**Hand-over note after the customer visit**

The customer builds laser welding cells for sheet-metal shops and sells them through dealers. He needs a floor-standing, six-axis laser welding robot arm with its footing, a wobble welding head, and guidance for its fibre and hoses. He buys controller, laser source and guarding elsewhere. Volume is 300 a year. The arm and head may cost 11,000 euros ex works.

What he asks for:

- **Load:** 20 kg at the flange, head included, with its centre up to 60 mm ahead of the flange and 50 mm beside its axis.
- **Reach:** 1,730 mm to the wrist centre.
- **Motion:** 145° each way from the front, at least 140°/s on every axis, repeatable within ±0.1 mm.
- **Floor:** the cells have four M20 anchors on a 480 mm square. The footing must stay within 650 mm square.
- **Mass:** under 400 kg complete, for the dealers' 500 kg hoists.
- **Laser:** 3 kW through a QBH fibre. Its plug is 44 mm across, and the fibre must never bend tighter than 100 mm radius.
- **Work:** at least 110 mm free between head and seam. Spatter is heavy, so the protective glass must be changed at the cell with the head in place.
- **Supplies:** 380 V three-phase drives, with a 220 V supply for small motors; water at 4 bar; air at 1.5 bar, at most 450 l/min.
- **Other tools:** his existing ones fit a Ø44 H7 recess with eight M4 on Ø56 and a Ø4 H7 pin hole.
- **Environment:** indoor welding shop, IP54.
- **Service:** dealers have hand tools and a hoist. They must be able to change the motors of the three main axes without taking the arm apart.

# The design

### The load at full stretch

1. **Links of 740 and 805 mm.** The shoulder stands 170 mm ahead of the turning axis, and the forearm lies 150 mm above the elbow axis. Reach is 170 + 740 + √(805² + 150²) = 1,729 mm. The flange is 115 mm past the wrist centre, so the load's centre can lie 175 mm past it.

2. **Reach 160°/s in 0.3 s.** I estimate 43 kg for the lower arm, 24 for the elbow, 17 for the forearm and 4 for the wrist. Stretched out, they and the load need 9.81 x (15 + 19 + 21 + 6 + 35 kg m) = about 950 N m to hold at J2. Inertia about J1 is roughly 150 kg m², and its rotor and gears add about 35, so J1 needs 185 x 2.79 / 0.3 = 1,720 N m. The table counts rotors and gears on every axis, and 0.2 kg m² for the load's own inertia.

| Axis | Hold / rated, N m | Accelerate / peak, N m | Ratio | Speed, at motor |
|---|---|---|---|---|
| J1 | – / 980 | 1,720 / 2,900 | 130 | 160°/s, 3,470 rpm |
| J2 | 950 / 1,200 | 2,400 / 3,000 | 161 | 160°/s, 4,290 rpm |
| J3 | 330 / 412 | 670 / 1,029 | 126 | 169°/s, 3,550 rpm |
| J4 | 36 / 63 | 73 / 137 | 96 | 301°/s, 4,820 rpm |
| J5 | 36 / 40 | 71 / 82 | 100 | 342°/s, 5,700 rpm |
| J6 | 10 / 16 | 23 / 34 | 50 | 708°/s, 5,900 rpm |

J1 to J3 motors may run at 4,500 rpm, the others at 6,000. Above their rated 3,000 rpm the peak torque falls off, so the ramps of J1 to J3 have to be checked against the motors' curves before release, and lengthened where these fall short. J5 sets the 0.3 s ramp, but J2 can't use it with the full load stretched out: the load then rises at 2.79 / 0.3 x 1.73 = 16 m/s² and puts 20 x 0.175 x (9.81 + 16) = 90 N m on J5. So the manual has the controller set, before the first run with full load, to give J2 0.5 s there, for about 70 N m, and to lengthen the ramps of any axes that start together until J5 stays under its 82 N m.

### Shoulder and lower arm

3. **J1 motor beside the axis.** A coaxial motor is simpler, but it fills the middle, and the cables would have to wrap round the column through 330°. A 22 to 78 tooth pair and a hollow reducer leave a 44 mm bore for them.

4. **Reducers that are also the bearings.** J1's bearings take 3,920 N m. J2's peak plus the offset weight gives 3,000 + 108 x 9.81 x 0.17 = 3,180 N m, and about 3,530 with the turret's weight and side offsets, by estimate. The push of the rising arm adds some 96 x 9.3 x 0.17 = 150 N m. That leaves under a tenth, so the sum must be redone with the final masses, and J2's peak limited in its drive if it comes out too high. J1's peak passes across J2's bearings: 2,900 against 3,430 N m.

5. **No balancer.** A spring would relieve J2, but the reducer already holds 950 N m with 1,225. Leaving it out serves the price and the mass.

6. **One hollow lower arm in ductile iron.** It stands beside the elbow, so the forearm can swing past. As a 126 x 78 box with 9 mm walls it has about 106,000 mm³ of section modulus: near 30 MPa at J2's peak. The 56 mm core windows lie on the neutral line of this bending.

7. **Pins as end stops on J1 to J3.** J2's peak puts 3,000 / 0.134 = 22.4 kN on its pin. At 15 mm height that is about 160 MPa in Ø28 steel with its screw hole. The pin is soft C45, so an overrun bends a replaceable piece.

### A light forearm and wrist

8. **Aluminium from the elbow outward.** One kilogram at the wrist costs J2 15 N m. Housing, tube, fork and wrist are A356, about 2.6 times lighter than iron. J3's peak puts about 740 N m on the forearm's root, and J1's start about 410 across it: √(740² + 410²) = 850 N m. In the tube, 106 outside and 92 inside, that is 17 MPa.

9. **One crossed roller bearing at J4.** The same 850 N m on its 85 mm pitch circle gives 2 x 850 / 0.085 = 20 kN, against 27.7 kN. A 24 mm bore takes the wrist leads.

10. **J5 by belt.** A motor in line with J5 would add 133 mm beside the fork. Lying in the fork's box, 225 mm behind, it drives through a 5 mm pitch belt under a cover. A ball bearing on a trunnion in the other cheek supports the wrist there.

11. **J6 motor in the wrist.** Shafts and bevel gears through the forearm would keep it out of the wrist. The motor weighs 1.3 kg and costs J2 only 20 N m, so I drive J6 directly and save the gears.

### Keeping spatter off the optics

12. **A 200 mm focusing lens.** The spot lies 137 mm under the gas plate, about 131 mm under the lowest screw heads. A 150 mm lens would leave about 81 mm. A galvanometer mirror folds and wobbles the beam.

13. **Air across the outlet.** A 0.5 x 30 mm slit at 1.5 bar passes about 370 l/min. Behind it the cover glass sits in a drawer held by one M4 screw.

14. **One water path.** It cools the fibre plug first, then the mirror block.

### Fibre, hoses and cables

15. **A bent tube over the elbow.** Its 56 mm bore passes the 44 mm plug, and its 130 mm radius keeps the fibre above 100.

16. **Twist, not wrap.** J1 twists 0.7 m of cable by 165°, or 236° a metre; J4 twists 0.6 m by 190°, or 317°. Clips hold both ends, and the cables allow 360°. The drive cables reach the elbow in a conduit on the lower arm. The process hose hangs in a loop at J2, with a coil on the floor for J1.

### Making 300 a year

- **Links and covers:** sand castings. Patterns suit this volume and cores give the hollow shapes; dies would load the price. Machined faces carry 3 mm of stock.
- **Base:** grey iron. **Turret and lower arm:** ductile iron.
- **Gears and pinions:** 16MnCr5, hobbed, case hardened and ground.
- **Stop pins, cable tubes, J4 and J5 rings and hubs, tool flange:** turned in C45 or aluminium. The stop dog is milled from C45. The J5 pulley is turned in aluminium, and its teeth are milled.
- **Head:** blocks milled, bracket and collimator barrel turned, all in 6061.
- **Hose guide:** bent steel tube, welded to its post and foot.
- **Plates and brackets:** laser cut, some bent. **Floor plate:** flame cut, 50 mm, its seat milled flat.
- **Gaskets:** cut from 1 mm NBR. **Battery board:** etched FR4.
- **Bought:** servos with brakes and absolute encoders, reducers, bearings, seals, belt, optics, scanner, connectors. Standard frames also give dealers spares.

### Assembly and service

1. Build turret, J1 reducer and base into a column. Lower it onto the plate's two dowels and fit four M16.
2. Fit the connector plate with its cables, then the J1 motor, J2 reducer, lower arm and J2 motor.
3. Build the elbow with J3 and J4 on the bench, draw in its leads, close its hood and bolt it on.
4. Screw the forearm tube to the J4 hub. Build the fork beside it with the wrist, its drives and the tensioned belt. The J6 motor goes in with its leads plugged.
5. Plug in the J5 motor's leads, clip all four leads that hang from the tube, close the fork's covers and screw the fork to the tube.
6. Grease, run in, and set each zero with gauge pins.
7. Fit head and hose guide. Lock in the fibre on site.

Each main motor comes out with its pinion, through its seal. Its brake leaves with it, so at J2 and J3 the arm must be slung first.

### Check against the brief

- **20 kg at the stated centre:** the drives' torque meets it by the sums above, J5 tightest with 36 of 40 N m to hold and 71 of 82 to accelerate, provided that J2 at full stretch, and any axes that start together, take the longer ramps that the manual prescribes. The tilting load on the J5 and J6 output bearings is to be tested.
- **Reach:** 1,729 mm, met as the rounded rating.
- **Turn and speed:** met, ±165° and at least 160°/s.
- **±0.1 mm:** to be tested. Play in J1's gear pair alone gives 0.2 / 78 / 36.75 x 1,730 = 0.12 mm on reversal, or ±0.06.
- **Footing:** met, 560 mm square with anchor holes on 480.
- **Mass:** met, about 350 kg by estimate.
- **3 kW QBH and 44 mm plug:** the coupling is rated for 3 kW and the guide's bore passes the plug. Heating of the lenses and the scanner's mirror at 3 kW is to be tested.
- **Fibre radius:** met in the guide; the moving loops are to be tested.
- **Free distance:** met, about 131 mm.
- **Glass change:** met, one screw with the head in place.
- **Air:** use met by calculation, 370 of 450 l/min with the full 1.5 bar at the slit. The loss in the 8 mm tube isn't counted; it has to be worked out, and a wider tube chosen if the air sheet gets too weak. **Water at 4 bar:** to be tested.
- **Electrical supply:** met, 380 V motors on J1 to J3 and 220 V on J4 to J6.
- **Tool interface:** met. The flange carries a pressed dowel for the head, which must be drawn for a tool with its own pin.
- **IP54:** to be tested; joints have gaskets, O-rings, lip seals or sealant.
- **Motor change:** met for J1 to J3.
- **Cost:** not costed, so the 11,000 euros aren't shown; prices for 300 a year have to be gathered and added up. Sand castings, standard servos, no balancer and the direct J6 drive serve it.

Trade-offs: J4 to J6 have no hard stops and rely on the controller. J4's cables use 317 of 360° a metre, so an overrun could damage them. This stays open: the customer must still confirm that the controller he buys limits these axes safely, or they need stops. The floor coil needs clear space, and could trip whoever comes in to change the glass. So the manual has the robot face the cell's door, with the head parked there for the change and the coil's space behind the robot marked on the floor.

Shielding gas is missed: it must come from the fixture or an added nozzle. The nozzle's flow, its gas line and a place that leaves the 110 mm under the head free have to be worked out, and the model has none of them.

design.py (build123d, millimetres) builds the pieces and their assembly, and ends with product, the parts list, where each made piece names the folder of its shop programs. Its other words: bodies: what moves as one, the first standing still; joins: how the copies of a body hold; joints: a tree, each at 0 in the pose drawn; couples: gears, screws, belts and cables; cables: drawn only; order: each copy with the way it comes from, and how far; show: about six seconds of the product at work; stands: false if it is held, hung or bolted down; mounted: what a wall, door or bench holds; yearly: how many are made in a year; spec: the ratings, loads, sizes and flows of such a product; drives: what moves each axis; tools: tool points with their payload; tolerances: datums, sizes and fits that matter, by piece. Part 1 of 5:

FILE: design.py
"""Six-axis laser welding robot, 20 kg, 1730 mm reach, with its base plate, hose guide and wobble head."""
import functools
import math
from bisect import bisect
from collections import namedtuple
from itertools import accumulate
from types import SimpleNamespace as Sizes

from build123d import *


# ---- Axes. Each link is drawn in its own frame: arm upright, forearm level and pointing to -y, flange down.
SHOULDER_OUT, SHOULDER_UP = 170, 480
ARM_LENGTH = 740
ELBOW_UP, FOREARM_LENGTH = 150, 805
FLANGE_OUT = 115
J2_POSE, J3_POSE, J5_POSE = 8, 36, 46
J1_RANGE, J2_RANGE, J3_RANGE = (-165, 165), (-90, 155), (-150, 85)
J4_RANGE, J5_RANGE, J6_RANGE = (-190, 190), (-110, 110), (-210, 210)

# ---- Shop sizes
STOCK = 3  # on machined faces of castings
DRAFT = 1.5
PRINT = 30  # length of core prints
GASKET, SQUEEZED = 1, 0.8  # as cut, and under its cover
TOOLING = 9  # holes that hold the large castings on the machine
DRILLED = 13  # smaller holes in turned pieces are left as drilled
FIT = 0.03  # play of a pilot or dowel
PIN_D, PIN_L, OUTPUT_PIN_D, OUTPUT_PIN_L = 4, 10, 8, 20  # dowels that clock the links
ZERO_D, SMALL_ZERO_D = 8, 5  # holes that a gauge pin lines up at each axis's zero
PITCH = {3: 0.5, 4: 0.7, 5: 0.8, 6: 1, 8: 1.25, 10: 1.5, 12: 1.75, 16: 2}
CLEAR = {3: 3.4, 4: 4.5, 5: 5.5, 6: 6.6, 8: 9, 10: 11, 12: 13.5, 16: 18}
HEAD = {3: 5.5, 4: 7, 5: 8.5, 6: 10, 8: 13, 10: 16, 12: 18, 16: 24}  # ISO 4762
BEND_K = 0.38  # of sheet that is bent on a radius of its own thickness
GLANDS = {1.5: (2, 1.2), 2: (2.7, 1.6), 2.5: (3, 2), 4: (5, 3.2)}  # O-ring cord: width and depth of its groove, for a fifth of squeeze

SERVO_130 = Sizes(frame=130, corner=166, flange=12, pilot=110, spigot=5, circle=145, screw=8, shaft=22, out=55, key=6, key_from=8, key_to=36, tap=6,
                  body=213, length=258, cap=82, rotor=66, power=143, signal=231)
SERVO_100 = Sizes(frame=100, corner=132, flange=10, pilot=95, spigot=3, circle=115, screw=8, shaft=19, out=40, key=6, key_from=6, key_to=28, tap=6,
                  body=145, length=180, cap=70, rotor=52, power=115, signal=162)
SERVO_400 = Sizes(frame=60, corner=78, flange=6, pilot=50, spigot=3, circle=70, screw=5, shaft=14, out=30, key=5, key_from=6, key_to=22, tap=5,
                  body=112, length=133, cap=54, rotor=30, power=98, signal=123)
SERVO_200 = Sizes(**{**vars(SERVO_400), "body": 91, "length": 112, "power": 77, "signal": 102})
J1_UNIT = Sizes(flange=250, thick=26, circle=233, count=16, free=2, screw=10, pilot=199, spigot=14, back=14, out=180, face=58, out_circle=142, out_count=12, out_screw=12, hub=70, ratio=36.75)
J2_UNIT = Sizes(flange=221, thick=26, circle=202, count=16, free=0, screw=10, pilot=182, spigot=14, back=36, out=170, face=42, out_circle=136, out_count=12, out_screw=12, hub=44, ratio=161)
J3_UNIT = Sizes(flange=159, thick=20, circle=146, count=12, free=0, screw=6, pilot=130, spigot=12, back=30, out=118, face=35, out_circle=90, out_count=10, out_screw=10, hub=38, ratio=126)
J4_UNIT = Sizes(flange=115, thick=9, circle=102, count=12, screw=4, pilot=90, back=27.5, front=90, body=20, out=76, face=21, out_circle=57, out_count=12, out_screw=4,
                bore=29, shaft=35, end=42, end_at=33.5, end_circle=35.5, recess=42, ratio=80)
J5_UNIT = Sizes(flange=95, thick=8, circle=84, count=12, screw=3, pilot=60, back=4, front=74, body=36, out=62, face=40, out_circle=46, out_count=8, out_screw=4,
                bore=21, shaft=26, end=34, end_at=10, end_circle=27.5, ratio=100)
J6_UNIT = Sizes(flange=79, thick=8, circle=71, count=6, screw=4, pilot=50, back=14, front=62, body=20, out=40, face=23, out_circle=27, out_count=6, out_screw=5,
                bore=14, shaft=24, end=0, end_at=24, end_circle=0, web=3, ratio=50)
SEAL_50, SEAL_40, SEAL_28, SEAL_80, SEAL_14 = (50, 72, 8), (40, 62, 7), (28, 40, 7), (80, 100, 10), (14, 24, 6)  # DIN 3760: shaft, bore, width
CENTRE_BEARING, J4_BEARING, J5_BEARING = (60, 78, 10), (70, 100, 13), (55, 72, 9)  # 6812, crossed roller, 6811
BUFFER_D, BUFFER_L, BUFFER_SEAT = 40, 28, 17
STOP_PIN_D, STOP_PIN_IN, STOP_PIN_HEAD = 28, 24, (34, 2)  # the steel pin in each buffer stands in a bored seat
CLAMP_L, CLAMP_W, CLAMP_H, CLAMP_HOLES, CLAMP_SEAT, CLAMP_BORE, HOSE_D = 71, 30, 58, 52, 34, 33.7, 34.5  # DIN 3015, group 5
PLUG, PLUG_PITCH, PLUG_HEAD, TAPER_PLUG_L = 10, 1, 14, 8  # DIN 908 and DIN 906 grease plugs
CLIP_W, CLIP_T, CLIP_LINER, CLIP_LEG = 12, 0.8, 1.5, 9  # DIN 3016 rubber-lined clips; the leg runs from the bundle to the M5 screw
CLIP_D = {"Harness": 40, "Power": 25, "Signal": 19, "J4": 13, "J5": 10}  # each a little under its bundle
EYES = {8: (20, 15), 12: (30, 24), 16: (35, 30)}  # DIN 580 lifting eyes, which come out once the robot stands: their collar, and the thread that they need

# ---- Plate and base
PLATE_W, PLATE_T, ANCHOR_SQUARE, ANCHOR_D = 560, 50, 480, 22  # anchor holes
SEAT_Z, SEAT_W = 48, 412  # the robot's seat, milled flat across the plate
FOOT_W, FOOT_T, FOOT_R, FOOT_SQUARE = 370, 22, 17.5, 335
DOWELS, DOWEL_D, DOWEL_IN, DOWEL_OUT = [(130, 170), (-130, -170)], 12, 20, 12  # one round, one diamond
PIN_COLLAR_D, PIN_COLLAR_T = 16, 3  # of the diamond pin
FOOT_RING, DECK_RING = (320, 4), (164, 2.5)  # O-rings, bore and cord: on the plate, and under the J1 reducer
EARTH_X, EARTH_Z = 186, 29  # earth boss behind the connectors, kept bare of paint
BASE_H, BASE_WALL, COLLAR_R, COLLAR_Z, COLLAR_BORE = 210, 11, 120.5, 186, 113
FLARE = [(161, FOOT_T - 2), (137, 65), (126, 125), (124, COLLAR_Z - 4)]  # radius, height
RIB_T, RIB_OUT, RIB_UP = 16, 208, 135
DECK_UNDER, DECK_HOLE = 168, 96
DECK_STEP, DECK_LIP = 2, (3.5, 5)  # the deck steps down outside the lip of the reducer's seat (top, root), so that the case turns clear of the blind plugs
DRAIN_D, DRAIN_X, DRAIN_Z, DRAIN_RING = 6, -120, 178, (8, 1.5)  # J1's grease leaves by the reducer's output and the deck
BOX_X, BOX_W, BOX_H, BOX_MOUTH = 200, 216, 88, (172, 50)
SOCKET_L, SOCKET_W, SOCKET_H, SOCKET_HOLES, SOCKET_CUT, SOCKET_Y = 93, 43, 27, (83, 32), (60, 35), 48  # heavy connector, size 10B
PANEL_T, PANEL_SCREWS = 6, (184, 68)
SHELF_T, SHELF_STEM, SHELF_BAR, SHELF_UP, SHELF_IN, SHELF_CLIP_Y, SHELF_POINTS = 3, 30, (104, 18), 20, 71, 44, [(-8, 3), (8, 3)]  # carries the clips behind the connectors
PLATE_EYES, FOOT_EYES, FOOT_EYE_Z = (486, 340), [(-95, 164), (95, -164)], 24
BAY_Y, BAY_W, BAY_H, BAY_Z, BAY_MOUTH, DOOR_SCREWS, DOOR_T = 187, 112, 204, 101, (70, 120), (86, 136), 3  # battery bay
BOARD_W, BOARD_L, BOARD_T, BOARD_HOLES, BOARD_UP = 60, 50, 1.6, (52, 42), 28
STUD_D, STUD_L = 3, 8
HEXAGON_STANDOFF_M = 3  # thread, major diameter
HEXAGON_STANDOFF_L = 10  # length
HEXAGON_STANDOFF_AF = 5.5  # width across flats
HEXAGON_STANDOFF_DEPTH = 5.0  # thread depth from each end; half of L where it runs right through
CELL_D, CELL_L, CELLS_SCREWS = 14.5, 50.4, 44
J1_STOP_R, J1_STOP_Z, J1_ZERO = 156, 210, (42, 133)

# ---- Turret
TURRET_Z, RIM_R, RIM_T, DRUM_R, DRUM_TOP, DECK_EDGE = 248, 150, 28, 125, 352, -44
GEAR_ROOM_R, GEAR_ROOM_TOP, PINION_ROOM_R, PINION_WALL, BEARING_BOSS_R = 94.5, 326, 30, 12, 50
J1_MODULE, J1_GEAR_TEETH, J1_PINION_TEETH = 2, 78, 22
J1_MOTOR = (96, 28)
J1_GEAR_Z, J1_GEAR_W, J1_GEAR_WEB, J1_GEAR_BORE, J1_GEAR_CIRCLE = 272, 20, 10, 66, 82
J1_TUBE_BORE, J1_TUBE_COLLAR, J1_TUBE_HOLE, BUSH_T = 44, 54, 52, 3
GROMMET_D, GROMMET_T, SEAL_GAP = 58, 8, 1.5  # the grommet lies flush in the deck, clear of the motor's flange; the gap is between the tube's seal and the bearing
J1_WAYS = {"J1 power": (10, 14, 3), "J1 encoder": (7, 5, 16), "J2 power": (10, 8, -12), "J2 encoder": (7, 2, 0), "power loom": (15, -10, -8), "signal loom": (12, -11, 9)}  # diameter, x, y
BARREL_R, BARREL_END_R, J2_SEAT_X, J2_MOTOR_X, BARREL_END = 116, 97, -80, 60, 86
NECK = [(282, 62, 121, -36, 32), (318, 50, 152, -56, 44), (360, 48, 208, -65, 50), (400, 52, 248, -66, 50), (440, 60, 270, -64, 46), (470, 66, 272, -60, 36)]  # z, rear, front, left, right
DOG_W, DOG_H, DOG_IN, DOG_OUT = 30, 32, 132, 164
DOG_SLOT, DOG_SEAT, DOG_EAR = 16, 35, (36, 46)  # the dog is keyed into an ear of the rim: its half width and height
J2_STOP_R, J3_STOP_R, J2_LUG_R, J3_LUG_R, STOP_GAP = 134, 105, 20, 16, 2  # the lugs meet their buffers this many degrees past the range
J2_ZERO_R, J2_ZERO_ANGLE, J3_ZERO_R, J3_ZERO_ANGLE, EAR_R = 122, 60, 92, 48, 11  # back from upright
NECK_POCKETS, NECK_WEB = [(-152, 338, 14), (-72, 392, 11)], (-36, 24)  # y, z, radius
HOSE_PAD = (-20, 133, 314)  # x, y, z behind the drum: both hoses pass under the arm when it lies back
YOKE_X, YOKE_W, YOKE_L, YOKE_T, YOKE_POINTS, YOKE_CLIP_UP, YOKE_GLAND_UP, YOKE_HOLE = -11, 52, 46, 4, [(-15, 0), (15, 0)], 17, 76, 30  # the conduit's bracket on the deck
LOOM_WAYS = [(15, 0, 6.5), (12, 0, -8)]  # diameter, x, y in the conduit's gland
MAIN_EYE, DECK_EYE = (-8, -208, 600), (-66, 84)  # with J2 at 20 and J3 at 50 the robot, 236 kg, hangs level from the first, an M16 for 700 kg

# ---- Lower arm
ARM_PARTING, ARM_WALL = -140, 9
BEAM = [(30, 96, -172, -126), (100, 90, -190, -123), (180, 80, -197, -122), (320, 70, -199, -122), (480, 63, -200, -122), (585, 61, -196, -122), (655, 61, -175, -120), (715, 64, -147, -120)]  # z, half depth, outside, inside
HUB2_R, HUB2_OUT, HUB2_POCKET, HUB2_WEB = 108, -182, 164, 24
HUB3_R, HUB3_OUT, HUB3_POCKET, HUB3_WEB = 76, -150, 116, 20
HUB2_RING, HUB3_RING = (100, 2.5), (64, 2.5)  # O-rings inside the bolt circles
RECESS = 4  # depth of the reducers' pilots
LUG_END = -84
ARM_WINDOWS, ARM_WINDOW_D = (230, 520), 56  # core holes on the inner face
ARM_EYE_X, ARM_EYE_R = -122, 78  # the arm hangs upright from the top of its upper hub
ARM_PAD_X, ARM_CLAMPS = -204, [(-19, 137), (-19, 587), (35, 190)]  # y, z

# ---- Elbow
J3_SEAT_X, J3_MOTOR_X, ELBOW_R = -76, 5, 82
ELBOW_W, ELBOW_LOW, ELBOW_TOP, ELBOW_FRONT, ELBOW_BACK, ELBOW_CORNER = 144, 86, 248, -80, 20, 14
NECK_D, J4_SEAT_Y, J4_MOTOR_Y, BULKHEAD = 140, -100, -30, 10
J4_MODULE, J4_GEAR_TEETH, J4_PINION_TEETH, J4_GEAR_W = 1.5, 36, 30, 12
HOOD_L, HOOD_WALL, HOOD_CORNER, HOOD_FLANGE, HOOD_SCREWS = 91, 5, 48, 10, (122, 140)
CONDUIT_PORT, CONDUIT_HOLE, CONDUIT_PAD, FITTING_SCREWS = (-6, 188), 28, 52, 36  # y, z: in the sector that the lower arm never sweeps
HOOD_PAD_UP, HOOD_PAD_Y = 86, 31  # above the hood's middle and behind its flange
HOOD_GLAND, GLAND_HOLE, GLAND_L = (-14, -30, HOOD_L + 4), 38, 16  # the hole passes the J3 motor's plugs
FOOT_PLATE, FOOT_PLATE_T, FOOT_PLATE_HOLES, POST_D, POST_L = (90, 60), 6, (62, 38), 25, 160
GUIDE_D, GUIDE_WALL = 60, 2  # its bore passes the fibre's plug
GUIDE_UP, GUIDE_R, GUIDE_ANGLE, GUIDE_TURN, SLEEVE_D = 186, 130, 104, 22, 86
TIE_ANGLE, TIE_W, TIE_T = 21, 4.8, 1.3
STAY_W, STAY_T, STAY_R, STAY_CLIP_UP, STAY_POINTS, STAY_PAD_Y = 22, 3, 39.5, 16, [(-6, 0), (6, 0)], -15  # in elbow and fork a stay holds a clip on the J4 axis

# ---- Forearm
J4_BEARING_AT, J4_RING_L, J4_RING_PILOT, J4_CIRCLE, J4_SHOULDER_D = 54, 20, 2, 127, 92
SPINDLE_D, SPINDLE_BORE, HUB_GAP, HUB_T, HUB_RECESS_D, HUB_RECESS = 78, 34, 8, 14, 66, 21
J4_TUBE_BORE = 24
NIP, NIP_BAND = 0.3, 0.03  # gap under the J4 bearing's clamps, and the band of each face that sets it: with the bearing's 0 / -0.12 it stays 0.09 to 0.39
FLOAT, J5_FLOAT = 0.3, 1.5  # end play of the J1 gear's and of the J5 bearing
TUBE_D, TUBE_WALL, TUBE_FLANGE_T, TUBE_PILOT = 106, 7, 14, 100
TUBE_BACK_D, TUBE_BACK_CIRCLE = 136, 121
TUBE_FRONT_D, TUBE_FRONT_H, TUBE_FRONT_SCREWS, DRIVER_WAY = 166, 126, (115, 96), 11  # its screws stand outside the neck, where a straight driver reaches them
FORK_Y, FORK_W, FORK_R, FORK_GAP, CROTCH_Y, FORK_WALL = -470, 168, 64, 112, -650, 7
FORK_HOLE, J5_CLIP_Y = 64, -638  # the leads' way in, and their clip on the right cheek
FORK_MOUNTS = [(-32, -610), (32, -610)]  # x, y of two threads for accessories, closed by set screws
J5_SEAT_X, TRUNNION_X, TRUNNION_D, TRUNNION_BORE, TRUNNION_FLANGE, TRUNNION_CIRCLE = -73, 76, 60, 44, 84, 72
BELT_PITCH, BELT_TEETH, BELT_W, PULLEY_TEETH, PULLEY_W, BELT_X = 5, 120, 9, 30, 11, -94.5
MOTOR_PLATE, MOTOR_PLATE_T, MOTOR_PLATE_SLOTS = (84, 98), 6, (60, 84)
COVER_R, COVER_BACK, COVER_H, COVER_DOME_R, COVER_WALL, COVER_FLANGE = 59, -490, 23.5, 49.5, 4, 5

# ---- Wrist
WRIST_R, WRIST_W, WRIST_TOP, NOSE_Z, NOSE_R, J6_MOTOR_Z = 58, 108, 46, -78, 41, -48
WRIST_ROOM, CAP_SIZE, CAP_H, CAP_FLANGE, CAP_SCREWS = 68, (102, 90), 27, 5, (86, 74)
LEAD_WAY, J6_ZERO_Z = (42, 40, 12), -71  # room for the J6 motor's plugs and leads: x, width, floor
WRIST_PORT, WRIST_PORT_D, WRIST_PLUG_D = (23, -49, 16), 22, 28  # a port for the leak test, under a sunk rubber plug
J6_LEADS, J6_TIE_Z, TIE_PAD = [(6, 0), (5, 12)], 10, (24, 10, 4)  # diameter and y of the leads where they are tied to the motor, on a rubber pad
TOOL_D, TOOL_RECESS, TOOL_CIRCLE, TOOL_PIN, TOOL_WEB = 62, 44, 56, 4, 6

# ---- Laser head
BRACKET_D, BRACKET_BORE, BRACKET_L, BRACKET_FOOT, BRACKET_T, BRACKET_ROUND = 72, 30, 80, 76, 10, 98
BRACKET_MOUNTS = (12, 27, 42)  # a row of threads down its left front, for the holder of a shielding nozzle
HEAD_SCREWS = [(x, y) for x in (0, 26) for y in (-31, 31)]  # from below, through the mirror block
HEAD_PILOT, BARREL_PILOT, QBH_PILOT, PILOT_L, HEAD_PIN, FOCUS_PINS = 40, 44, 24, 3, (-30, 0), [(-27, 0), (27, 0)]
BLOCK_LEFT, BLOCK_RIGHT, BLOCK_W, BLOCK_H = -80, 38, 76, 82
BEAM_X, BEAM_D, LENS_D, LENS_T, LENS_CORD = -47, 32, 37, 7, 2
GALVO_D, GALVO_FLANGE, GALVO_T, GALVO_CIRCLE = 36, 56, 6, 46
CHAMBER, LID_W, LID_T, LID_SCREWS, WATER_Y, WATER_DOWN = 46, 62, 2, 54, 14, 9
FOCUS_W, FOCUS_H, FOCUS_SCREWS, FOCUS_LENGTH = 66, 50, 54, 200
DRAWER_W, DRAWER_T, DRAWER_BACK, DRAWER_GRIP, WINDOW_T = 44, 10, 23, 14, 2
GLASS_SEAL_BORE, GLASS_SEAL_H, GLASS_SEAL_GIVE, RAMP, FINGER_GROOVE = 33, 3, 0.3, 1, (8, 2)
BARREL_D, BARREL_L, BARREL_FLANGE, BARREL_CIRCLE, QBH_CIRCLE = 48, 81, 66, 57, 38
GAS_H, GAS_D = 16, 28
JET_X, JET_W, JET_SLIT, JET_WAY, PLENUM_X, PLENUM = -15, 30, 0.5, (38, 5), -21, (6, 10)  # the cross-jet's slit, and width and depth of its way and of the room behind it
LIP_T, LIP_POINTS, WATER_TUBE, AIR_TUBE = 3, [(-20, -19.5), (-20, 19.5)], 6, 8

# ---- Sizes that follow
J1_FACE_Z = TURRET_Z - J1_UNIT.face
J1_BEARING = math.degrees(math.atan2(J1_MOTOR[1], J1_MOTOR[0]))
J2_FACE_X, J3_FACE_X = J2_SEAT_X - J2_UNIT.face, J3_SEAT_X - J3_UNIT.face
J2_STOP_ANGLE, J3_STOP_ANGLE = sum(J2_RANGE) / 2 + 180, -sum(J3_RANGE) / 2  # of the buffers, forward from upright
ELBOW_H, ELBOW_MID = ELBOW_TOP - ELBOW_LOW, (ELBOW_TOP + ELBOW_LOW) / 2
J4_CENTRES = J4_MODULE * (J4_GEAR_TEETH + J4_PINION_TEETH) / 2
J4_BEARING_Y = J4_SEAT_Y - J4_BEARING_AT  # its front face
TUBE_Y = J4_BEARING_Y - J4_RING_L - HUB_GAP - HUB_T
TUBE_L = TUBE_Y - FORK_Y
BELT_CENTRES = BELT_PITCH * (BELT_TEETH - PULLEY_TEETH) / 2
J5_MOTOR_Y = BELT_CENTRES - FOREARM_LENGTH
J5_FACE_X = J5_SEAT_X - J5_UNIT.thick + J5_UNIT.face
BLOCK_TOP = -FLANGE_OUT - BRACKET_L
BLOCK_MID, BLOCK_LOW = BLOCK_TOP - BLOCK_H / 2, BLOCK_TOP - BLOCK_H


# ==== Planes, patterns and solids

WAYS = {"+Z": ((0, 0, 1), (1, 0, 0)), "-Z": ((0, 0, -1), (1, 0, 0)), "+X": ((1, 0, 0), (0, 1, 0)),
        "-X": ((-1, 0, 0), (0, -1, 0)), "-Y": ((0, -1, 0), (1, 0, 0)), "+Y": ((0, 1, 0), (-1, 0, 0))}


def on(way, x=0, y=0, z=0, turn=0):
    """The plane through a point that looks this way."""
    normal, across = WAYS[way]
    return Plane(Plane((x, y, z), across, normal).location * Rot(0, 0, turn))


def polar(r, degrees):
    return r * math.cos(math.radians(degrees)), r * math.sin(math.radians(degrees))


def circle_of(d, count, start=0):
    return [polar(d / 2, start + 360 * k / count) for k in range(count)]


def corners(w, h=None):
    return [(u * w / 2, v * (h or w) / 2) for u, v in ((1, 1), (-1, 1), (-1, -1), (1, -1))]


def outline(points):
    """A closed face from (u, v) corners; a third number rounds that corner."""
    face = Face(Wire.make_polygon([p[:2] for p in points]))
    if face.normal_at().Z < 0:
        face = Face(Wire.make_polygon([p[:2] for p in points[::-1]]))
    for u, v, r in (p for p in points if len(p) > 2):
        face = face.fillet_2d(r, [face.vertices().sort_by_distance((u, v, 0))[0]])
    return face


def oblong(w, h, r, u=0, v=0):
    return outline([(u + a, v + b, r) for a, b in corners(w, h)])


def disc(d, u=0, v=0):
    return Pos(u, v) * Face(Wire.make_circle(d / 2))


def prism(plane, face, start, end):
    return plane.location * Solid.extrude(Pos(0, 0, start) * face, (0, 0, end - start))


def rod(plane, d, start, end):
    return Solid.make_cylinder(d / 2, abs(end - start), plane.offset(min(start, end)))


def drafted(plane, face, up, down=0, angle=DRAFT, edge=0):
    """A face drawn to both sides of a parting plane, with draft, and with its ends' edges rounded."""
    halves = []
    for height in (h for h in (up, -down) if h):
        end = Pos(0, 0, height) * face.outer_wire().offset_2d(-abs(height) * math.tan(math.radians(angle)))
        start = face.outer_wire().offset_2d(-1e-4)
        half = Solid.make_loft([start, end], ruled=True)
        halves.append(half.fillet(edge, half.faces().sort_by(Axis.Z)[-1 if height > 0 else 0].edges()) if edge else half)
    return plane.location * (halves[0].fuse(halves[1]) if len(halves) > 1 else halves[0]).solids()[0]


def trim(parting, u0, u1, v0, v1, reach):
    """Keeps what lies within these bounds at the parting plane, so that flat ends get their draft."""
    add(drafted(parting, outline([(u0, v0), (u1, v0), (u1, v1), (u0, v1)]), reach, reach, 1.1), mode=Mode.INTERSECT)


def turned(plane, points):
    """The solid of a half section (radius, height[, corner radius]) about the plane's normal."""
    return plane.location * Solid.revolve(Plane.XZ.location * outline(points), 360, Axis.Z)


def peg(plane, r, up, down=0, edge=3):
    """A round cast boss, widest at the parting plane."""
    slope = math.tan(math.radians(DRAFT))
    low = [(0, -down), (r - down * slope, -down, edge)] if down else [(0, 0)]
    return turned(plane, [*low, (r, 0), (r - up * slope, up, edge), (0, up)])


def section(x, y0, y1, z0, z1, n, mid):
    """The outline of a flowing link at x: y0 to y1 wide at the parting mid, z0 to z1 high. n: 2 an ellipse, 6 nearly square."""
    y, half, edges = (y0 + y1) / 2, (y1 - y0) / 2, []
    for high in (z1 - mid, z0 - mid):
        lean = 2 * math.tan(math.radians(DRAFT)) * abs(high)
        turns = [k * math.pi / 400 for k in range(401)]
        rise = [abs(math.sin(t)) ** (2 / n) if 0 < k < 400 else 0 for k, t in enumerate(turns)]
        fine = [Vector(x, y + (half - lean * r) * math.copysign(abs(math.cos(t)) ** (2 / n), math.cos(t)), mid + high * r) for t, r in zip(turns, rise)]
        run = [0, *accumulate((b - a).length for a, b in zip(fine, fine[1:]))]
        spots = [(bisect(run, s := run[-1] * k / 12) - 1, s) for k in range(1, 12)]
        points = [fine[0], *(fine[i] + (fine[i + 1] - fine[i]) * ((s - run[i]) / (run[i + 1] - run[i])) for i, s in spots), fine[-1]]
        ways = [Vector(0, -lean, way * high).normalized() * (run[-1] / 12) for way in (1, -1)]
        edges.append(Edge.make_spline(points, ways, parameters=list(range(13)), scale=False))
    return Wire(edges)


def between(rows, x):
    """The row at x, on a curve through the given rows that never overshoots them."""
    rates = [[(v - u) / (b[0] - a[0]) for u, v in zip(a, b)] for a, b in zip(rows, rows[1:])]
    slopes = [rates[0], *([2 * p * q / (p + q) if p * q > 0 else 0 for p, q in zip(a, b)] for a, b in zip(rates, rates[1:])), rates[-1]]
    k = min(bisect([r[0] for r in rows], x), len(rows) - 1) - 1
    h = rows[k + 1][0] - rows[k][0]
    t = (x - rows[k][0]) / h
    return [(1 + 2 * t) * (1 - t) ** 2 * a + t * (1 - t) ** 2 * h * p + t * t * (3 - 2 * t) * b + t * t * (t - 1) * h * q
            for a, b, p, q in zip(rows[k], rows[k + 1], slopes[k], slopes[k + 1])]


def flowing(rows, n, parting, wall=0, span=None, steps=14):
    """A smooth upright link through rows (z, -y from, -y to, x from, x to), parted at x = parting; with wall, the room in it."""
    start, end = span or (rows[0][0], rows[-1][0])
    even = [between(rows, start + (end - start) * k / steps) for k in range(steps + 1)]
    upright = Plane((0, 0, 0), (0, 0, 1), (1, 0, 0)).location
    return Solid.make_loft([upright * section(z, a + wall, b - wall, c + wall, d - wall, n, parting) for z, a, b, c, d in even])


def teeth(module, count, shift=0, backlash=0.1):
    """The section of a 20 degree spur gear, with a tooth on +x; shift: of the profile, in modules."""
    pitch, thick = module * count / 2, module * (math.pi / 2 + 2 * shift * math.tan(math.radians(20)))
    base, tip, root = pitch * math.cos(math.radians(20)), pitch + (1 + shift) * module, pitch - (1.25 - shift) * module
    involute = lambda r: math.tan(a := math.acos(min(base / r, 1))) - a
    half = lambda r: math.degrees((thick - backlash) / (2 * pitch) + involute(pitch) - involute(r))
    low = max(base, root)
    radii = [low + (tip - low) * f for f in (0, 0.15, 0.4, 0.7, 1)]
    edges = []
    for turn in (360 * k / count for k in range(count)):
        rise, fall = ([polar(r, turn + side * half(r)) for r in radii] for side in (-1, 1))
        edges += [Edge.make_spline([Vector(p) for p in flank]) for flank in (rise, fall[::-1])]
        edges.append(Edge.make_three_point_arc(rise[-1], polar(tip, turn), fall[-1]))
        edges.append(Edge.make_three_point_arc(polar(root, turn + half(low)), polar(root, turn + 180 / count), polar(root, turn + 360 / count - half(low))))
        if base > root:
            edges += [Edge.make_line(polar(root, turn + side * half(low)), polar(low, turn + side * half(low))) for side in (-1, 1)]
    return Face(Wire(edges))


# ==== Machined features. Each lies under a plane that looks out of the metal; the programs are written from the same lists.

Skim = namedtuple("Skim", "name plane w h over", defaults=[STOCK + 1])  # a face milled right across
Seat = namedtuple("Seat", "name plane d depth cored over fit lead", defaults=[0, 0, False, 0])  # round; cored: what is open before
Pocket = namedtuple("Pocket", "name plane w h r depth over", defaults=[0])
Groove = namedtuple("Groove", "name plane points w depth count", defaults=[1])  # count: round the plane's origin
RingGroove = namedtuple("RingGroove", "name plane d w depth")  # d: its middle
Ramp = namedtuple("Ramp", "name plane points w")  # a V of 60 degrees, w wide at the plane
Drilled = namedtuple("Drilled", "name plane points d depth over kind pitch", defaults=[0, "drill", 0])


def tapped(name, plane, points, m, depth, over=0, pitch=0):
    return Drilled(name, plane, points, m, depth, over, "tap", pitch or PITCH[m])


def reamed(name, plane, points, d, depth, over=0):
    return Drilled(name, plane, points, d, depth, over, "ream")


def spotted(name, plane, points, d, over):
    """Flat seats on the plane, sunk through what stands over it."""
    return Drilled(name, plane, points, d, 0, over, "flat")


def ring_groove(plane, bore, cord):
    return RingGroove("O-ring groove", plane, bore + cord, *GLANDS[cord])


def pilot_cord(pilot):
    return 2 if pilot > 100 else 1.5


def ring_step(plane, pilot):
    """A step at a seat's mouth. With the pilot in it, it is the groove of an O-ring."""
    wide, deep = GLANDS[pilot_cord(pilot)]
    return Seat("O-ring step", plane, pilot + 2 * wide, deep, pilot)


def sealed_seat(name, plane, pilot, depth, cored):
    step = ring_step(plane, pilot)
    return [Seat(name, plane.offset(-step.depth), pilot, depth - step.depth, cored, step.depth, True, 0.3), step]


def stop_cuts(plane, over):
    """The seat of a stop pin, and the room for its buffer."""
    floor = plane.offset(-STOP_PIN_IN)
    return [Seat("buffer seat", plane, BUFFER_D + 4, 0, 0, over), Seat("stop pin seat", plane, STOP_PIN_D, STOP_PIN_IN, 0, 0, True, 0.5), tapped("buffer thread", floor, [(0, 0)], 10, 16, STOP_PIN_IN)]


def eye_seat(plane, m):
    return Seat("lifting eye's seat", plane, 1.8 * EYES[m][0], 0, 0, STOCK)


def eye_thread(plane, m, points=((0, 0),)):
    return tapped("lifting thread", plane, points, m, EYES[m][1])


def clip_up(name):
    """From the face that a clip lies on to the axis of its bundle."""
    return CLIP_D[name] / 2 + CLIP_LINER + CLIP_T


def clip_point(name):
    return CLIP_D[name] / 2 + CLIP_LEG, 0


def clip_thread(plane, name, depth):
    return tapped("clip thread", plane, [clip_point(name)], 5, depth)


def dowel_point(unit):
    """Between two of the screws of a reducer's output."""
    return polar(unit.out_circle / 2, 180 / unit.out_count)


def dowel_hole(plane, d=PIN_D, length=PIN_L):
    """Takes half of a dowel, pressed in."""
    return reamed("dowel hole", plane, [(0, 0)], d, length / 2)


def dowel_way(plane, points=((0, 0),)):
    """Takes the free half of a small dowel."""
    return reamed("dowel way", plane, points, PIN_D + FIT, PIN_L / 2 + 1)


def output_dowel(seat, unit, *size):
    """The dowel's hole in the link that is screwed to a reducer which stands on seat; its +u points away from the axis."""
    return dowel_hole(Plane(seat.location * Pos(*dowel_point(unit), unit.face) * Rot(0, 0, 180 / unit.out_count) * Rot(180, 0, 0)), *size)


def pilot_hole(cut):
    """Diameter and full depth of the drill that goes first."""
    if cut.kind == "tap":
        return round((cut.d - cut.pitch) * 10 + 0.01) / 10, cut.depth + 2.5 * cut.pitch
    return (round(cut.d, 1) - 0.15, cut.depth + 0.5) if cut.kind == "ream" else (cut.d, cut.depth)


def removed(cut):
    """The solids that a feature takes away."""
    if isinstance(cut, Skim):
        return [prism(cut.plane, outline(corners(cut.w, cut.h)), 0, cut.over + 2)]
    if isinstance(cut, Pocket):
        return [prism(cut.plane, oblong(cut.w, cut.h, cut.r), -cut.depth, cut.over + 1)]
    if isinstance(cut, RingGroove):
        return [turned(cut.plane, [((cut.d + side * cut.w) / 2, z) for side, z in ((-1, -cut.depth), (1, -cut.depth), (1, 1), (-1, 1))])]
    if isinstance(cut, Groove):
        (a, b), (c, d) = cut.points
        shape = Pos((a + c) / 2, (b + d) / 2) * Rot(0, 0, math.degrees(math.atan2(d - b, c - a))) * stadium(math.dist((a, b), (c, d)), cut.w)
        return [prism(cut.plane, Rot(0, 0, 360 * k / cut.count) * shape, -cut.depth, 1) for k in range(cut.count)]
    if isinstance(cut, Ramp):  # along u
        (a, v), (b, _) = cut.points
        tip = -cut.w * math.cos(math.radians(30))
        ends = [turned(on("+Z", u, v), [(0, tip), (cut.w / 2, 0), (0, 0)]) for u in (a, b)]
        return [cut.plane.location * shape for shape in (prism(on("+X", y=v), outline([(0, tip), (cut.w / 2, 0), (-cut.w / 2, 0)]), a, b), *ends)]
    r, top = cut.d / 2, cut.over + 0.5
    if isinstance(cut, Seat):
        mouth = [(r, -cut.lead), (r + cut.lead, 0), (r + cut.lead, top)] if cut.lead else [(r, top)]
        return [turned(cut.plane, [(0, -cut.depth), (r, -cut.depth), *mouth, (0, top)])]
    d, depth = pilot_hole(cut)
    point = [(0, -depth)] if cut.kind == "flat" else [(0, -depth - 0.3 * d), (d / 2, -depth)]
    step = [(d / 2, -cut.depth)] if d < cut.d else []
    shape = turned(Plane.XY, [*dict.fromkeys([*point, *step, (r, -cut.depth), (r, top), (0, top)])])
    return [cut.plane.location * Pos(*p) * shape for p in cut.points]


def stadium(centres, w):
    a, r = centres / 2, w / 2
    return Face(Wire([Edge.make_line((-a, -r), (a, -r)), Edge.make_three_point_arc((a, -r), (a + r, 0), (a, r)),
                      Edge.make_line((a, r), (-a, r)), Edge.make_three_point_arc((-a, r), (-a - r, 0), (-a, -r))]))


def cut_away(*solids):
    add(list(solids), mode=Mode.SUBTRACT)


def machine(cuts):
    for cut in cuts:
        cut_away(*removed(cut))


def threads_of(cuts):
    """The planned threads of a list of features."""
    return [thread(c.plane, p, c.d, c.depth, c.pitch) for c in cuts if getattr(c, "kind", "") == "tap" for p in c.points]


def thread(plane, point, m, depth, pitch=0, male=False):
    ends = [[round(v, 3) for v in plane.from_local_coords((*point, z))] for z in (0, -depth)]
    return {"male": male, "d": m, "pitch": pitch or PITCH[m], "from": ends[0], "to": ends[1]}


Turning = namedtuple("Turning", "outside inside")  # each a list of (diameter, z from, z to), rising in z


def contour(steps, inside=False, edge=0.5):
    """Radius and z along stepped diameters, with the outer corners chamfered."""
    way, points = -1 if inside else 1, []
    for k, (d, z0, z1) in enumerate(steps):
        r = d / 2
        free = [d >= DRILLED and (not 0 <= i < len(steps) or way * (d - steps[i][0]) > 2.5 * edge) for i in (k - 1, k + 1)]
        ramp = [edge * (0 <= i < len(steps) and abs(d - steps[i][0]) < edge) for i in (k - 1, k + 1)]  # a small step is a short cone
        points += [(r - way * edge, z0), (r, z0 + edge)] if free[0] else [(r, z0 + ramp[0])]
        points += [(r, z1 - edge), (r - way * edge, z1)] if free[1] else [(r, z1 - ramp[1])]
    return points


def lathed(sizes):
    """The solid of a turned piece, about z."""
    return turned(Plane.XY, contour(sizes.outside) + contour(sizes.inside, True)[::-1])


def machined_casting(skin, cores, cuts):
    with BuildPart() as piece:
        add(skin)
        for core in cores:
            cut_away(core)
        machine(cuts)
    return piece.part


def plate_of(face, t, cuts=()):
    with BuildPart() as piece:
        extrude(face, t, dir=(0, 0, 1))
        machine(cuts)
    return piece.part


def pierced(face, *holes):
    """A flat blank with round holes (diameter, points) or windows."""
    for hole in holes:
        face = face.cut(*([hole] if isinstance(hole, Face) else [disc(hole[0], *p) for p in hole[1]])).faces()[0]
    return face


# ==== Base: a flared grey iron bell on a square foot, with a connector box and a battery bay

BOX_FACE, BAY_FACE = on("+X", BOX_X, 0, BOX_H / 2), on("+Y", 0, BAY_Y, BAY_Z)
PANEL_POINTS = corners(*PANEL_SCREWS) + [(0, PANEL_SCREWS[1] / 2), (0, -PANEL_SCREWS[1] / 2)]
DOOR_POINTS = corners(*DOOR_SCREWS) + [(DOOR_SCREWS[0] / 2, 0), (-DOOR_SCREWS[0] / 2, 0)]
J1_OUT_SEAT, J1_OUT_POINTS = on("-Z", z=TURRET_Z, turn=-180 / J1_UNIT.out_count), circle_of(J1_UNIT.out_circle, J1_UNIT.out_count, 180 / J1_UNIT.out_count)
J1_DOWEL = output_dowel(J1_OUT_SEAT, J1_UNIT, OUTPUT_PIN_D, OUTPUT_PIN_L)
DRAIN_MOUTH, DRAIN_SEAT = on("+Z", -J1_UNIT.out_circle / 2, 0, J1_FACE_Z), on("-X", DRAIN_X, 0, DRAIN_Z)
J1_BUFFER, FOOT_SEAT, BASE_DECK = on("+Z", 0, J1_STOP_R, J1_STOP_Z), on("+Z", z=FOOT_T - 2), on("+Z", z=J1_FACE_Z + RECESS)
EARTH_SEAT = on("+X", EARTH_X, 0, EARTH_Z, 90)
BASE_TOOLING = circle_of(J1_UNIT.out + 26, 4, 45)
BASE_JIG = [
    Drilled("tooling holes", BASE_DECK, BASE_TOOLING, TOOLING, J1_FACE_Z + RECESS - DECK_UNDER + 8),
    tapped("earth thread", EARTH_SEAT, [(0, 0)], 5, 12),
    tapped("lifting threads", on("+Z", z=FOOT_EYE_Z), FOOT_EYES, 12, FOOT_EYE_Z + STOCK + 4, STOCK),
    tapped("drain thread", DRAIN_SEAT, [(0, 0)], PLUG, TAPER_PLUG_L + 2, 5, PLUG_PITCH),
    Drilled("drain passage", DRAIN_SEAT, [(0, 0)], DRAIN_D + 1, DRAIN_MOUTH.origin.X - DRAIN_X + DRAIN_D, 5)]
BASE_CUTS = [
    Skim("mounting face", on("-Z", 8), FOOT_W + 28, FOOT_W + 18),
    spotted("seats of the reducer screws", on("-Z", z=DECK_UNDER), J1_OUT_POINTS, 20, 2),
    reamed("dowel holes", on("-Z"), [(x, -y) for x, y in DOWELS], DOWEL_D + FIT, DOWEL_OUT + 0.5),
    Seat("collar recess", on("-Z", *DOWELS[1]), PIN_COLLAR_D + 1, PIN_COLLAR_T + 0.5),
    ring_groove(on("-Z"), *FOOT_RING),
    Drilled("foot holes", on("-Z"), corners(FOOT_SQUARE), CLEAR[16], FOOT_T + 3),
    Seat("rim", on("+Z", z=BASE_H), 2 * COLLAR_R + 8, 0, 2 * COLLAR_BORE - 6, STOCK),
    Seat("reducer seat", BASE_DECK, J1_UNIT.out, RECESS, DECK_HOLE - 4, 0, True, 0.5),
    ring_groove(on("+Z", z=J1_FACE_Z), *DECK_RING),
    Drilled("reducer screw holes", on("+Z", z=J1_FACE_Z), J1_OUT_POINTS, CLEAR[12], J1_FACE_Z - DECK_UNDER + 1),
    spotted("seats of the foot screws", FOOT_SEAT, corners(FOOT_SQUARE), 28, 2),
    Drilled("drain's O-ring seat", DRAIN_MOUTH, [(0, 0)], DRAIN_RING[0] + 2 * DRAIN_RING[1], GLANDS[DRAIN_RING[1]][1], 0, "flat"),
    Drilled("drain", DRAIN_MOUTH, [(0, 0)], DRAIN_D, J1_FACE_Z - DRAIN_Z),
    J1_DOWEL, reamed("zero hole", on("+Z", *J1_ZERO, BAY_H), [(0, 0)], ZERO_D, 12, 2),
    *stop_cuts(J1_BUFFER, STOCK),
    spotted("seats of the lifting eyes", on("+Z", z=FOOT_EYE_Z), FOOT_EYES, EYES[12][0] + 6, STOCK),
    Skim("connector face", BOX_FACE, BOX_W + 10, BOX_H + 12), tapped("panel threads", BOX_FACE, PANEL_POINTS, 5, 11),
    Skim("door face", Plane(BAY_FACE.location * Rot(0, 0, 90)), BAY_H + 12, BAY_W + 14), tapped("door threads", BAY_FACE, DOOR_POINTS, 5, 10)]


@functools.cache
def base_skin():
    floor = on("+Z", z=-STOCK)
    with BuildPart() as skin:
        with BuildSketch(Plane.XZ):
            with BuildLine():
                Spline(*FLARE)
                Polyline(FLARE[-1], (COLLAR_R + 1.2, COLLAR_Z), (COLLAR_R, BASE_H + STOCK), (0, BASE_H + STOCK), (0, FLARE[0][1]), FLARE[0])
            make_face()
        revolve(axis=Axis.Z)
        add(drafted(floor, oblong(FOOT_W + 1, FOOT_W + 1, FOOT_R), FOOT_T + STOCK, edge=2))
        rib = outline([(COLLAR_R - 10, FOOT_T - 4), (RIB_OUT + 4, FOOT_T - 4), (COLLAR_R + 42, FOOT_T + 34, 90), (COLLAR_R - 10, RIB_UP + 22)])
        section_of_rib = outline([(-RIB_T / 2 - 2, 0), (RIB_T / 2 + 2, 0), (RIB_T / 2 - 3, RIB_UP + 30), (3 - RIB_T / 2, RIB_UP + 30)])
        gusset = prism(on("-Y"), rib, -RIB_T, RIB_T).intersect(prism(on("+X"), section_of_rib, 0, 2 * RIB_OUT)).solids()[0]
        add([Rot(0, 0, turn) * gusset for turn in (45, 135, 225, 315)])
        box_end, bay_end = BOX_X + STOCK + 7, BAY_Y + STOCK + 7
        add(drafted(floor, oblong(box_end - 40, BOX_W + 4, 6, box_end / 2 + 20), BOX_H + STOCK, edge=4))
        add(drafted(floor, oblong(BAY_W + 8, bay_end - 60, 12, 0, bay_end / 2 + 30), BAY_H + 2 + STOCK, edge=5))
        add(peg(on("+Z", 0, J1_STOP_R, BAY_H - 6), BUFFER_D / 2 + 8, J1_STOP_Z - BAY_H + 6 + 2, edge=2))
        add([peg(on("+Z", x, y, FOOT_T - 4), EYES[12][0] / 2 + 2, FOOT_EYE_Z + STOCK - FOOT_T + 4, edge=2) for x, y in FOOT_EYES])
    return skin.part


@functools.cache
def base_cores():
    deck = J1_FACE_Z + RECESS
    with BuildPart() as core:
        bell = [(r - BASE_WALL - 1, z, 60) for r, z in FLARE[1:3]]
        lip = [(J1_UNIT.out / 2 + wide, z, 2) for wide, z in zip(DECK_LIP, (deck, deck - DECK_STEP))]
        add(turned(Plane.XY, [(0, -STOCK - PRINT), (146, -STOCK - PRINT), (148, -STOCK), (147, FOOT_T - 4, 20), *bell, (COLLAR_BORE - 1, DECK_UNDER - 2, 10),
                              (DECK_HOLE / 2, DECK_UNDER - 2, 3), (DECK_HOLE / 2, deck, 3), *lip, (COLLAR_BORE - 0.5, deck - DECK_STEP, 2.5), (COLLAR_BORE + 0.5, BASE_H + STOCK), (COLLAR_BORE - 2, BASE_H + STOCK + PRINT), (0, BASE_H + STOCK + PRINT)]))
        add(prism(BOX_FACE, oblong(*BOX_MOUTH, 8), 60 - BOX_X, 5))
        cut_away(prism(EARTH_SEAT, oblong(26, 20, 8, -6), -26, 0))
        add(prism(BAY_FACE, oblong(*BAY_MOUTH, 6), 60 - BAY_Y, 5))
        for face, w, h in ((BOX_FACE, BOX_W, BOX_H), (BAY_FACE, BAY_W, BAY_H)):  # prints that form the two gasket faces, with their stock
            floor = Plane((face.origin.X, face.origin.Y, -STOCK), face.x_dir, (0, 0, 1))
            add(drafted(floor, oblong(w + 30, 2 * PRINT + 10, 6), h + 14).intersect(prism(face, oblong(400, 500, 1), STOCK, 2 * PRINT)).solids())
    return [core.part]


def make_base():
    return machined_casting(base_skin(), base_cores(), BASE_JIG + BASE_CUTS)


# ==== Turret: the J1 gear drum, and the shoulder barrel on a flowing neck

J1_SEAT, J1_TOP = on("-Z", z=TURRET_Z), on("+Z", z=DRUM_TOP)
J1_MOTOR_SEAT = on("+Z", *J1_MOTOR, DRUM_TOP)
J2_SEAT, J2_MOTOR_SEAT = on("-X", J2_SEAT_X, -SHOULDER_OUT, SHOULDER_UP), on("+X", J2_MOTOR_X, -SHOULDER_OUT, SHOULDER_UP)
J1_CASE_TURN = -180 / J1_UNIT.count - J1_BEARING  # the two free places of its bolt ring lie at the pinion
DOG_Y = (DOG_IN + DOG_OUT) / 2
DOG_FLOOR, CENTRE_BEARING_SEAT = on("-Z", z=TURRET_Z + DOG_SLOT), on("-Z", z=GEAR_ROOM_TOP - CENTRE_BEARING[2])
J1_SEAL_Z = GEAR_ROOM_TOP + SEAL_GAP
J2_BUFFER = Plane(J2_SEAT.location * Pos(*polar(J2_STOP_R, 90 - J2_STOP_ANGLE)))
J2_ZERO = Plane(J2_SEAT.location * Rot(0, 0, 90 + J2_ZERO_ANGLE) * Pos(J2_ZERO_R, 0, -2))
CLAMP_POINTS = [(-CLAMP_HOLES / 2, 0), (CLAMP_HOLES / 2, 0)]
YOKE_SEAT = on("+Z", YOKE_X, clip_up("Harness") + YOKE_L / 2, DRUM_TOP)

TURRET_CLAMP_SEAT = Plane((HOSE_PAD[0], HOSE_PAD[1] + HOSE_PAD[0] * math.tan(math.radians(DRAFT)), HOSE_PAD[2]), (0, 0, -1), (*polar(1, 90 + DRAFT), 0))
J1_PLUG_SEATS, J2_PLUG_SEAT = [on("+Z", -70, 52, DRUM_TOP), on("+Z", -62, -20, DRUM_TOP)], on("+Z", -16, -SHOULDER_OUT, SHOULDER_UP + BARREL_R - 2)


def motor_cuts(plane, motor, seal, cored):
    """Pilot, screw threads and seal seat under a servo's flange."""
    floor = plane.offset(-motor.spigot - 1)
    return [*sealed_seat("motor pilot", plane, motor.pilot, motor.spigot + 1, cored),
            Seat("seal seat", floor, seal[1], seal[2], cored, 0, True, 0.8),
            tapped("motor threads", plane, circle_of(motor.circle, 4, 45), motor.screw, 17)]


def pick_up_bore(plane, motor, seal, wall):
    """Bored with the reducer's seat, through the wall under the motor's seal. The motor's set-up takes its zero from it."""
    return Seat("pick-up bore", Plane(plane.offset(-motor.spigot - 1 - seal[2] - wall).location * Rot(180, 0, 0)), seal[1] - 8, wall + 1, seal[1] - 16, 0, True)


def ear(r):
    """Round a lug or hole of this radius, and widening toward its hub on -u."""
    return outline([(r + 4, -r - 3, r + 2), (r + 4, r + 3, r + 2), (-40, r + 16, 6), (-40, -r - 16, 6)])


def case_points(unit, turn=0):
    return circle_of(unit.circle, unit.count, turn)[unit.free:]


def case_cuts(plane, unit, turn=0):
    """Pilot and screw threads under a cycloidal reducer's flange."""
    return [*sealed_seat("reducer seat", plane, unit.pilot, unit.spigot + 1, unit.pilot - 12),
            tapped("reducer threads", plane, case_points(unit, turn), unit.screw, 22 if unit.screw > 6 else 17)]


def plug_cuts(plane, depth, over=0):
    return [spotted("plug seat", plane, [(0, 0)], PLUG_HEAD + 2, over)] * bool(over) + [tapped("grease port", plane, [(0, 0)], PLUG, depth, 0, PLUG_PITCH)]


TURRET_JIG = [Drilled("rim holes", on("+Z", z=TURRET_Z + RIM_T + 2), [polar(RIM_R - 11, a) for a in (58, 150, 200, 335)], TOOLING, RIM_T + 9),
              tapped("hose clamp threads", TURRET_CLAMP_SEAT, CLAMP_POINTS, 6, 14)]
TURRET_CUTS = [
    Seat("underside", J1_SEAT, 2 * RIM_R + 4, 0, 2 * GEAR_ROOM_R - 4, STOCK + 2),
    *case_cuts(J1_SEAT, J1_UNIT, J1_CASE_TURN),
    Skim("ear", on("-Z", 0, -DOG_OUT + 8, TURRET_Z), 2 * DOG_EAR[0] + 40, 40, STOCK + 2),
    Pocket("dog slot", on("-Z", 0, -DOG_Y - 4, TURRET_Z), DOG_W, DOG_OUT - DOG_IN + 22, 6.5, DOG_SLOT),
    tapped("dog thread", DOG_FLOOR, [(0, DOG_Y)], 12, 23, DOG_SLOT),
    reamed("zero hole", on("-Z", *J1_ZERO, TURRET_Z), [(0, 0)], ZERO_D, RIM_T + 4),
    Seat("bearing boss", CENTRE_BEARING_SEAT, 2 * BEARING_BOSS_R + 4, 0, 56, STOCK),
    Seat("bearing seat", CENTRE_BEARING_SEAT, CENTRE_BEARING[1] - 0.02, CENTRE_BEARING[2], 56, 0, True, 0.5),
    Seat("tube seal seat", on("-Z", z=GEAR_ROOM_TOP), SEAL_50[1], SEAL_GAP + SEAL_50[2], J1_TUBE_HOLE - 10, 0, True, 0.5),
    Skim("deck", on("+Z", 22, DECK_EDGE + 87, DRUM_TOP), 310, 174, STOCK + 3),
    *motor_cuts(J1_MOTOR_SEAT, SERVO_130, SEAL_50, 0),
    Seat("grommet seat", J1_TOP, GROMMET_D, GROMMET_T, J1_TUBE_HOLE - 10, lead=0.5),
    Seat("tube hole", J1_TOP.offset(-GROMMET_T), J1_TUBE_HOLE, DRUM_TOP - GROMMET_T - J1_SEAL_Z - SEAL_50[2] + 1, J1_TUBE_HOLE - 10),
    tapped("bracket threads", YOKE_SEAT, YOKE_POINTS, 6, 14),
    eye_seat(on("+Z", *MAIN_EYE), 16), eye_thread(on("+Z", *MAIN_EYE), 16), eye_thread(J1_TOP, 12, [DECK_EYE]),
    *(cut for plane in J1_PLUG_SEATS for cut in plug_cuts(plane, DRUM_TOP - GEAR_ROOM_TOP + 3)),
    Seat("reducer face", J2_SEAT, 2 * BARREL_R + 2, 0, J2_UNIT.pilot - 12, STOCK),
    *case_cuts(J2_SEAT, J2_UNIT),
    pick_up_bore(J2_MOTOR_SEAT, SERVO_130, SEAL_50, 12),
    *stop_cuts(J2_BUFFER, 20),
    reamed("zero hole", J2_ZERO, [(0, 0)], ZERO_D, 14),
    Seat("motor recess", J2_MOTOR_SEAT.offset(BARREL_END - J2_MOTOR_X), SERVO_130.corner + 6, BARREL_END - J2_MOTOR_X, 56),
    *motor_cuts(J2_MOTOR_SEAT, SERVO_130, SEAL_50, 56),
    *plug_cuts(J2_PLUG_SEAT, 17, 2)]


@functools.cache
def turret_skin():
    low, top, shoulder = TURRET_Z - STOCK, DRUM_TOP + STOCK, on("+X", 0, -SHOULDER_OUT, SHOULDER_UP)
    with BuildPart() as skin:
        add(turned(Plane.XY, [(0, low - 5), (RIM_R, low - 5), (RIM_R, TURRET_Z + RIM_T, 4), (DRUM_R, TURRET_Z + RIM_T + 2.5, 8), (DRUM_R, top + 3, 9), (0, top + 3)]))
        trim(on("+X"), -2 * RIM_R, 2 * RIM_R, low - 2, top + 1.5, RIM_R + 1)
        cut_away(*(prism(on("+Z"), outline([(0, -RIM_R), (side * RIM_R, -RIM_R), (side * RIM_R, DECK_EDGE + 6), (0, DECK_EDGE + 3)]), DRUM_TOP - 9, top + 9)
                   - drafted(on("+X"), outline(corners(4 * RIM_R, 2 * DRUM_TOP - 1)), RIM_R + 1, RIM_R + 1, 1.1) for side in (-1, 1)))  # leaves the deck as a raised pad
        add(turned(shoulder, [(0, J2_SEAT_X - STOCK), (BARREL_R - 2.2, J2_SEAT_X - STOCK, 2), (BARREL_R, 0), (BARREL_R - 0.5, 14, 40), (BARREL_END_R + 1, 52, 40), (BARREL_END_R, BARREL_END, 4), (0, BARREL_END)]))
        add(flowing(NECK, 3.2, 0, steps=8))
        x, y = J1_MOTOR
        side = SERVO_130.frame / 2 + 6
        add(drafted(on("+X"), outline([(y - side, top + 3, 5), (y + side, top + 3, 5), (y + side - 2, top - 40, 16), (y + 34, top - 72, 24), (y - 34, top - 72, 24), (y - side + 2, top - 40, 16)]), x + side - 2, 20, 1.2, 3))
        add(rod(on("+Z", x, y), 2 * (PINION_ROOM_R + PINION_WALL), TURRET_Z + RIM_T / 2, GEAR_ROOM_TOP))  # closes the pinion's room between rim and motor seat
        pad = EYES[16][0] / 2 + 4
        add(drafted(on("+X", 0, MAIN_EYE[1], MAIN_EYE[2] + STOCK - 16), oblong(2 * pad, 32, 3), pad + MAIN_EYE[0], pad - MAIN_EYE[0], edge=2))
        add(peg(J2_BUFFER.offset(J2_SEAT_X), BUFFER_D / 2 + 4, -J2_SEAT_X + STOCK, 6, 2))
        add(drafted(J2_ZERO.offset(J2_ZERO.origin.X), ear(EAR_R - 3), -J2_ZERO.origin.X, 6, edge=2))
        add(drafted(on("+X"), outline([(-DOG_OUT - 4, low - 2, 2), (8 - DRUM_R, low - 2, 2), (8 - DRUM_R, TURRET_Z + DOG_EAR[1] + 12, 2), (-DOG_OUT - 4, TURRET_Z + DOG_EAR[1], 8)]), DOG_EAR[0], DOG_EAR[0], edge=1.5))
        add(drafted(on("-X", 0, HOSE_PAD[1] - 10, HOSE_PAD[2] - 4), oblong(20, CLAMP_L + 8, 3), CLAMP_W / 2 + 5 - HOSE_PAD[0], 6, edge=1.5))
        for y, z, r in NECK_POCKETS:
            cut_away(*(turned(on(way, x, y, z), [(0, 0), (r - 1, 0, 2), (r + 1, 40), (0, 40)]) for way, x in zip(("-X", "+X"), NECK_WEB)))
    return skin.part


@functools.cache
def turret_cores():
    low, top, shoulder = TURRET_Z - STOCK, DRUM_TOP + STOCK, on("+X", 0, -SHOULDER_OUT, SHOULDER_UP)
    boss, hole = CENTRE_BEARING_SEAT.origin.Z - 2, J1_TUBE_HOLE / 2 - STOCK
    with BuildPart() as gears:
        add(turned(Plane.XY, [(0, low - 2 * PRINT), (GEAR_ROOM_R, low - 2 * PRINT), (GEAR_ROOM_R, J1_GEAR_Z + 12, 10), (DRUM_R - 20, J1_GEAR_Z + 24, 8), (DRUM_R - 20, GEAR_ROOM_TOP, 10),
                              (BEARING_BOSS_R + 1, GEAR_ROOM_TOP, 3), (BEARING_BOSS_R, boss, 2), (30, boss, 2), (30, J1_SEAL_Z + 4, 2), (hole, J1_SEAL_Z + 4, 2), (hole, top + 2 * PRINT), (0, top + 2 * PRINT)]))
        cut_away(peg(on("-Z", *DECK_EYE, GEAR_ROOM_TOP + 2), 15, 18))  # metal for the eye's thread
        trim(on("+X"), -2 * RIM_R, 2 * RIM_R, low - PRINT, top + PRINT, RIM_R)
        add(drafted(on("+Z", -6, -94, GEAR_ROOM_TOP - 14), oblong(58, 54, 18), 54, angle=4, edge=12))  # lightens the neck
        add(turned(on("+Z", *J1_MOTOR), [(0, J1_GEAR_Z - 6), (PINION_ROOM_R, J1_GEAR_Z - 6, 4), (PINION_ROOM_R, J1_GEAR_Z + 26, 4), (PINION_ROOM_R + 16, J1_GEAR_Z + 36, 4), (PINION_ROOM_R + 16, GEAR_ROOM_TOP - 1, 6),
                                         (PINION_ROOM_R, GEAR_ROOM_TOP - 1, 3), (PINION_ROOM_R, DRUM_TOP - 8), (0, DRUM_TOP - 8)]))
    bore, recess = J2_UNIT.pilot / 2 - STOCK, SERVO_130.corner / 2
    barrel = turned(shoulder, [(0, J2_SEAT_X - PRINT), (bore - 1, J2_SEAT_X - PRINT), (bore, J2_SEAT_X - STOCK), (bore, J2_SEAT_X + 34, 6), (BARREL_R - 15, J2_SEAT_X + 48, 8), (BARREL_R - 15, 8, 20),
                               (BARREL_END_R - 12, 34, 8), (30, 34, 4), (30, J2_MOTOR_X + STOCK), (recess, J2_MOTOR_X + STOCK, 3), (recess + 0.6, BARREL_END), (recess - 0.5, BARREL_END + PRINT), (0, BARREL_END + PRINT)])
    return [gears.part, barrel.cut(peg(on("-Z", *MAIN_EYE), 17, 46, edge=8)).solids()[0]]


def make_turret():
    return machined_casting(turret_skin(), turret_cores(), TURRET_JIG + TURRET_CUTS)


# ==== Lower arm: a hollow, bowed beam between two hubs

BEAM_ROWS = [(z, -half, half, outside, inside) for z, half, outside, inside in BEAM]
HUB2_FLOOR, HUB3_FLOOR = on("-X", J2_FACE_X - HUB2_WEB), on("-X", J3_FACE_X - HUB3_WEB, 0, ARM_LENGTH)
ARM_CLAMP_SEATS = [on("-X", ARM_PAD_X, y, z) for y, z in ARM_CLAMPS]


def lug_angle(limits, r, lug):
    """How far to each side of the buffer's middle place a stop lug stands."""
    return (limits[1] - limits[0]) / 2 + STOP_GAP + math.degrees(2 * math.asin((lug + BUFFER_D / 2) / (2 * r)))


def hub_cuts(face_x, z, r, pocket, web, unit, o_ring, deep=2):
    face, floor = on("+X", face_x + RECESS, 0, z), on("-X", face_x - web, 0, z)
    return [Seat("hub face", face, 2 * r + 2, 0, 0, STOCK),
            Seat("output seat", face, unit.out, RECESS, 0, 0, True, 0.5),
            ring_groove(face.offset(-RECESS), *o_ring),
            Drilled("output screw holes", face.offset(-RECESS), circle_of(unit.out_circle, unit.out_count), CLEAR[unit.out_screw], web + STOCK + 1),
            Seat("screw face", floor.offset(deep), pocket - 2, deep), *plug_cuts(floor, web + 3)]


def beside_hub(z, reach, angle):
    """On the parting, this far from a hub's axis and from upright; +u points outward."""
    return Plane(on("+X", ARM_PARTING, 0, z, 90 + angle).location * Pos(reach, 0))
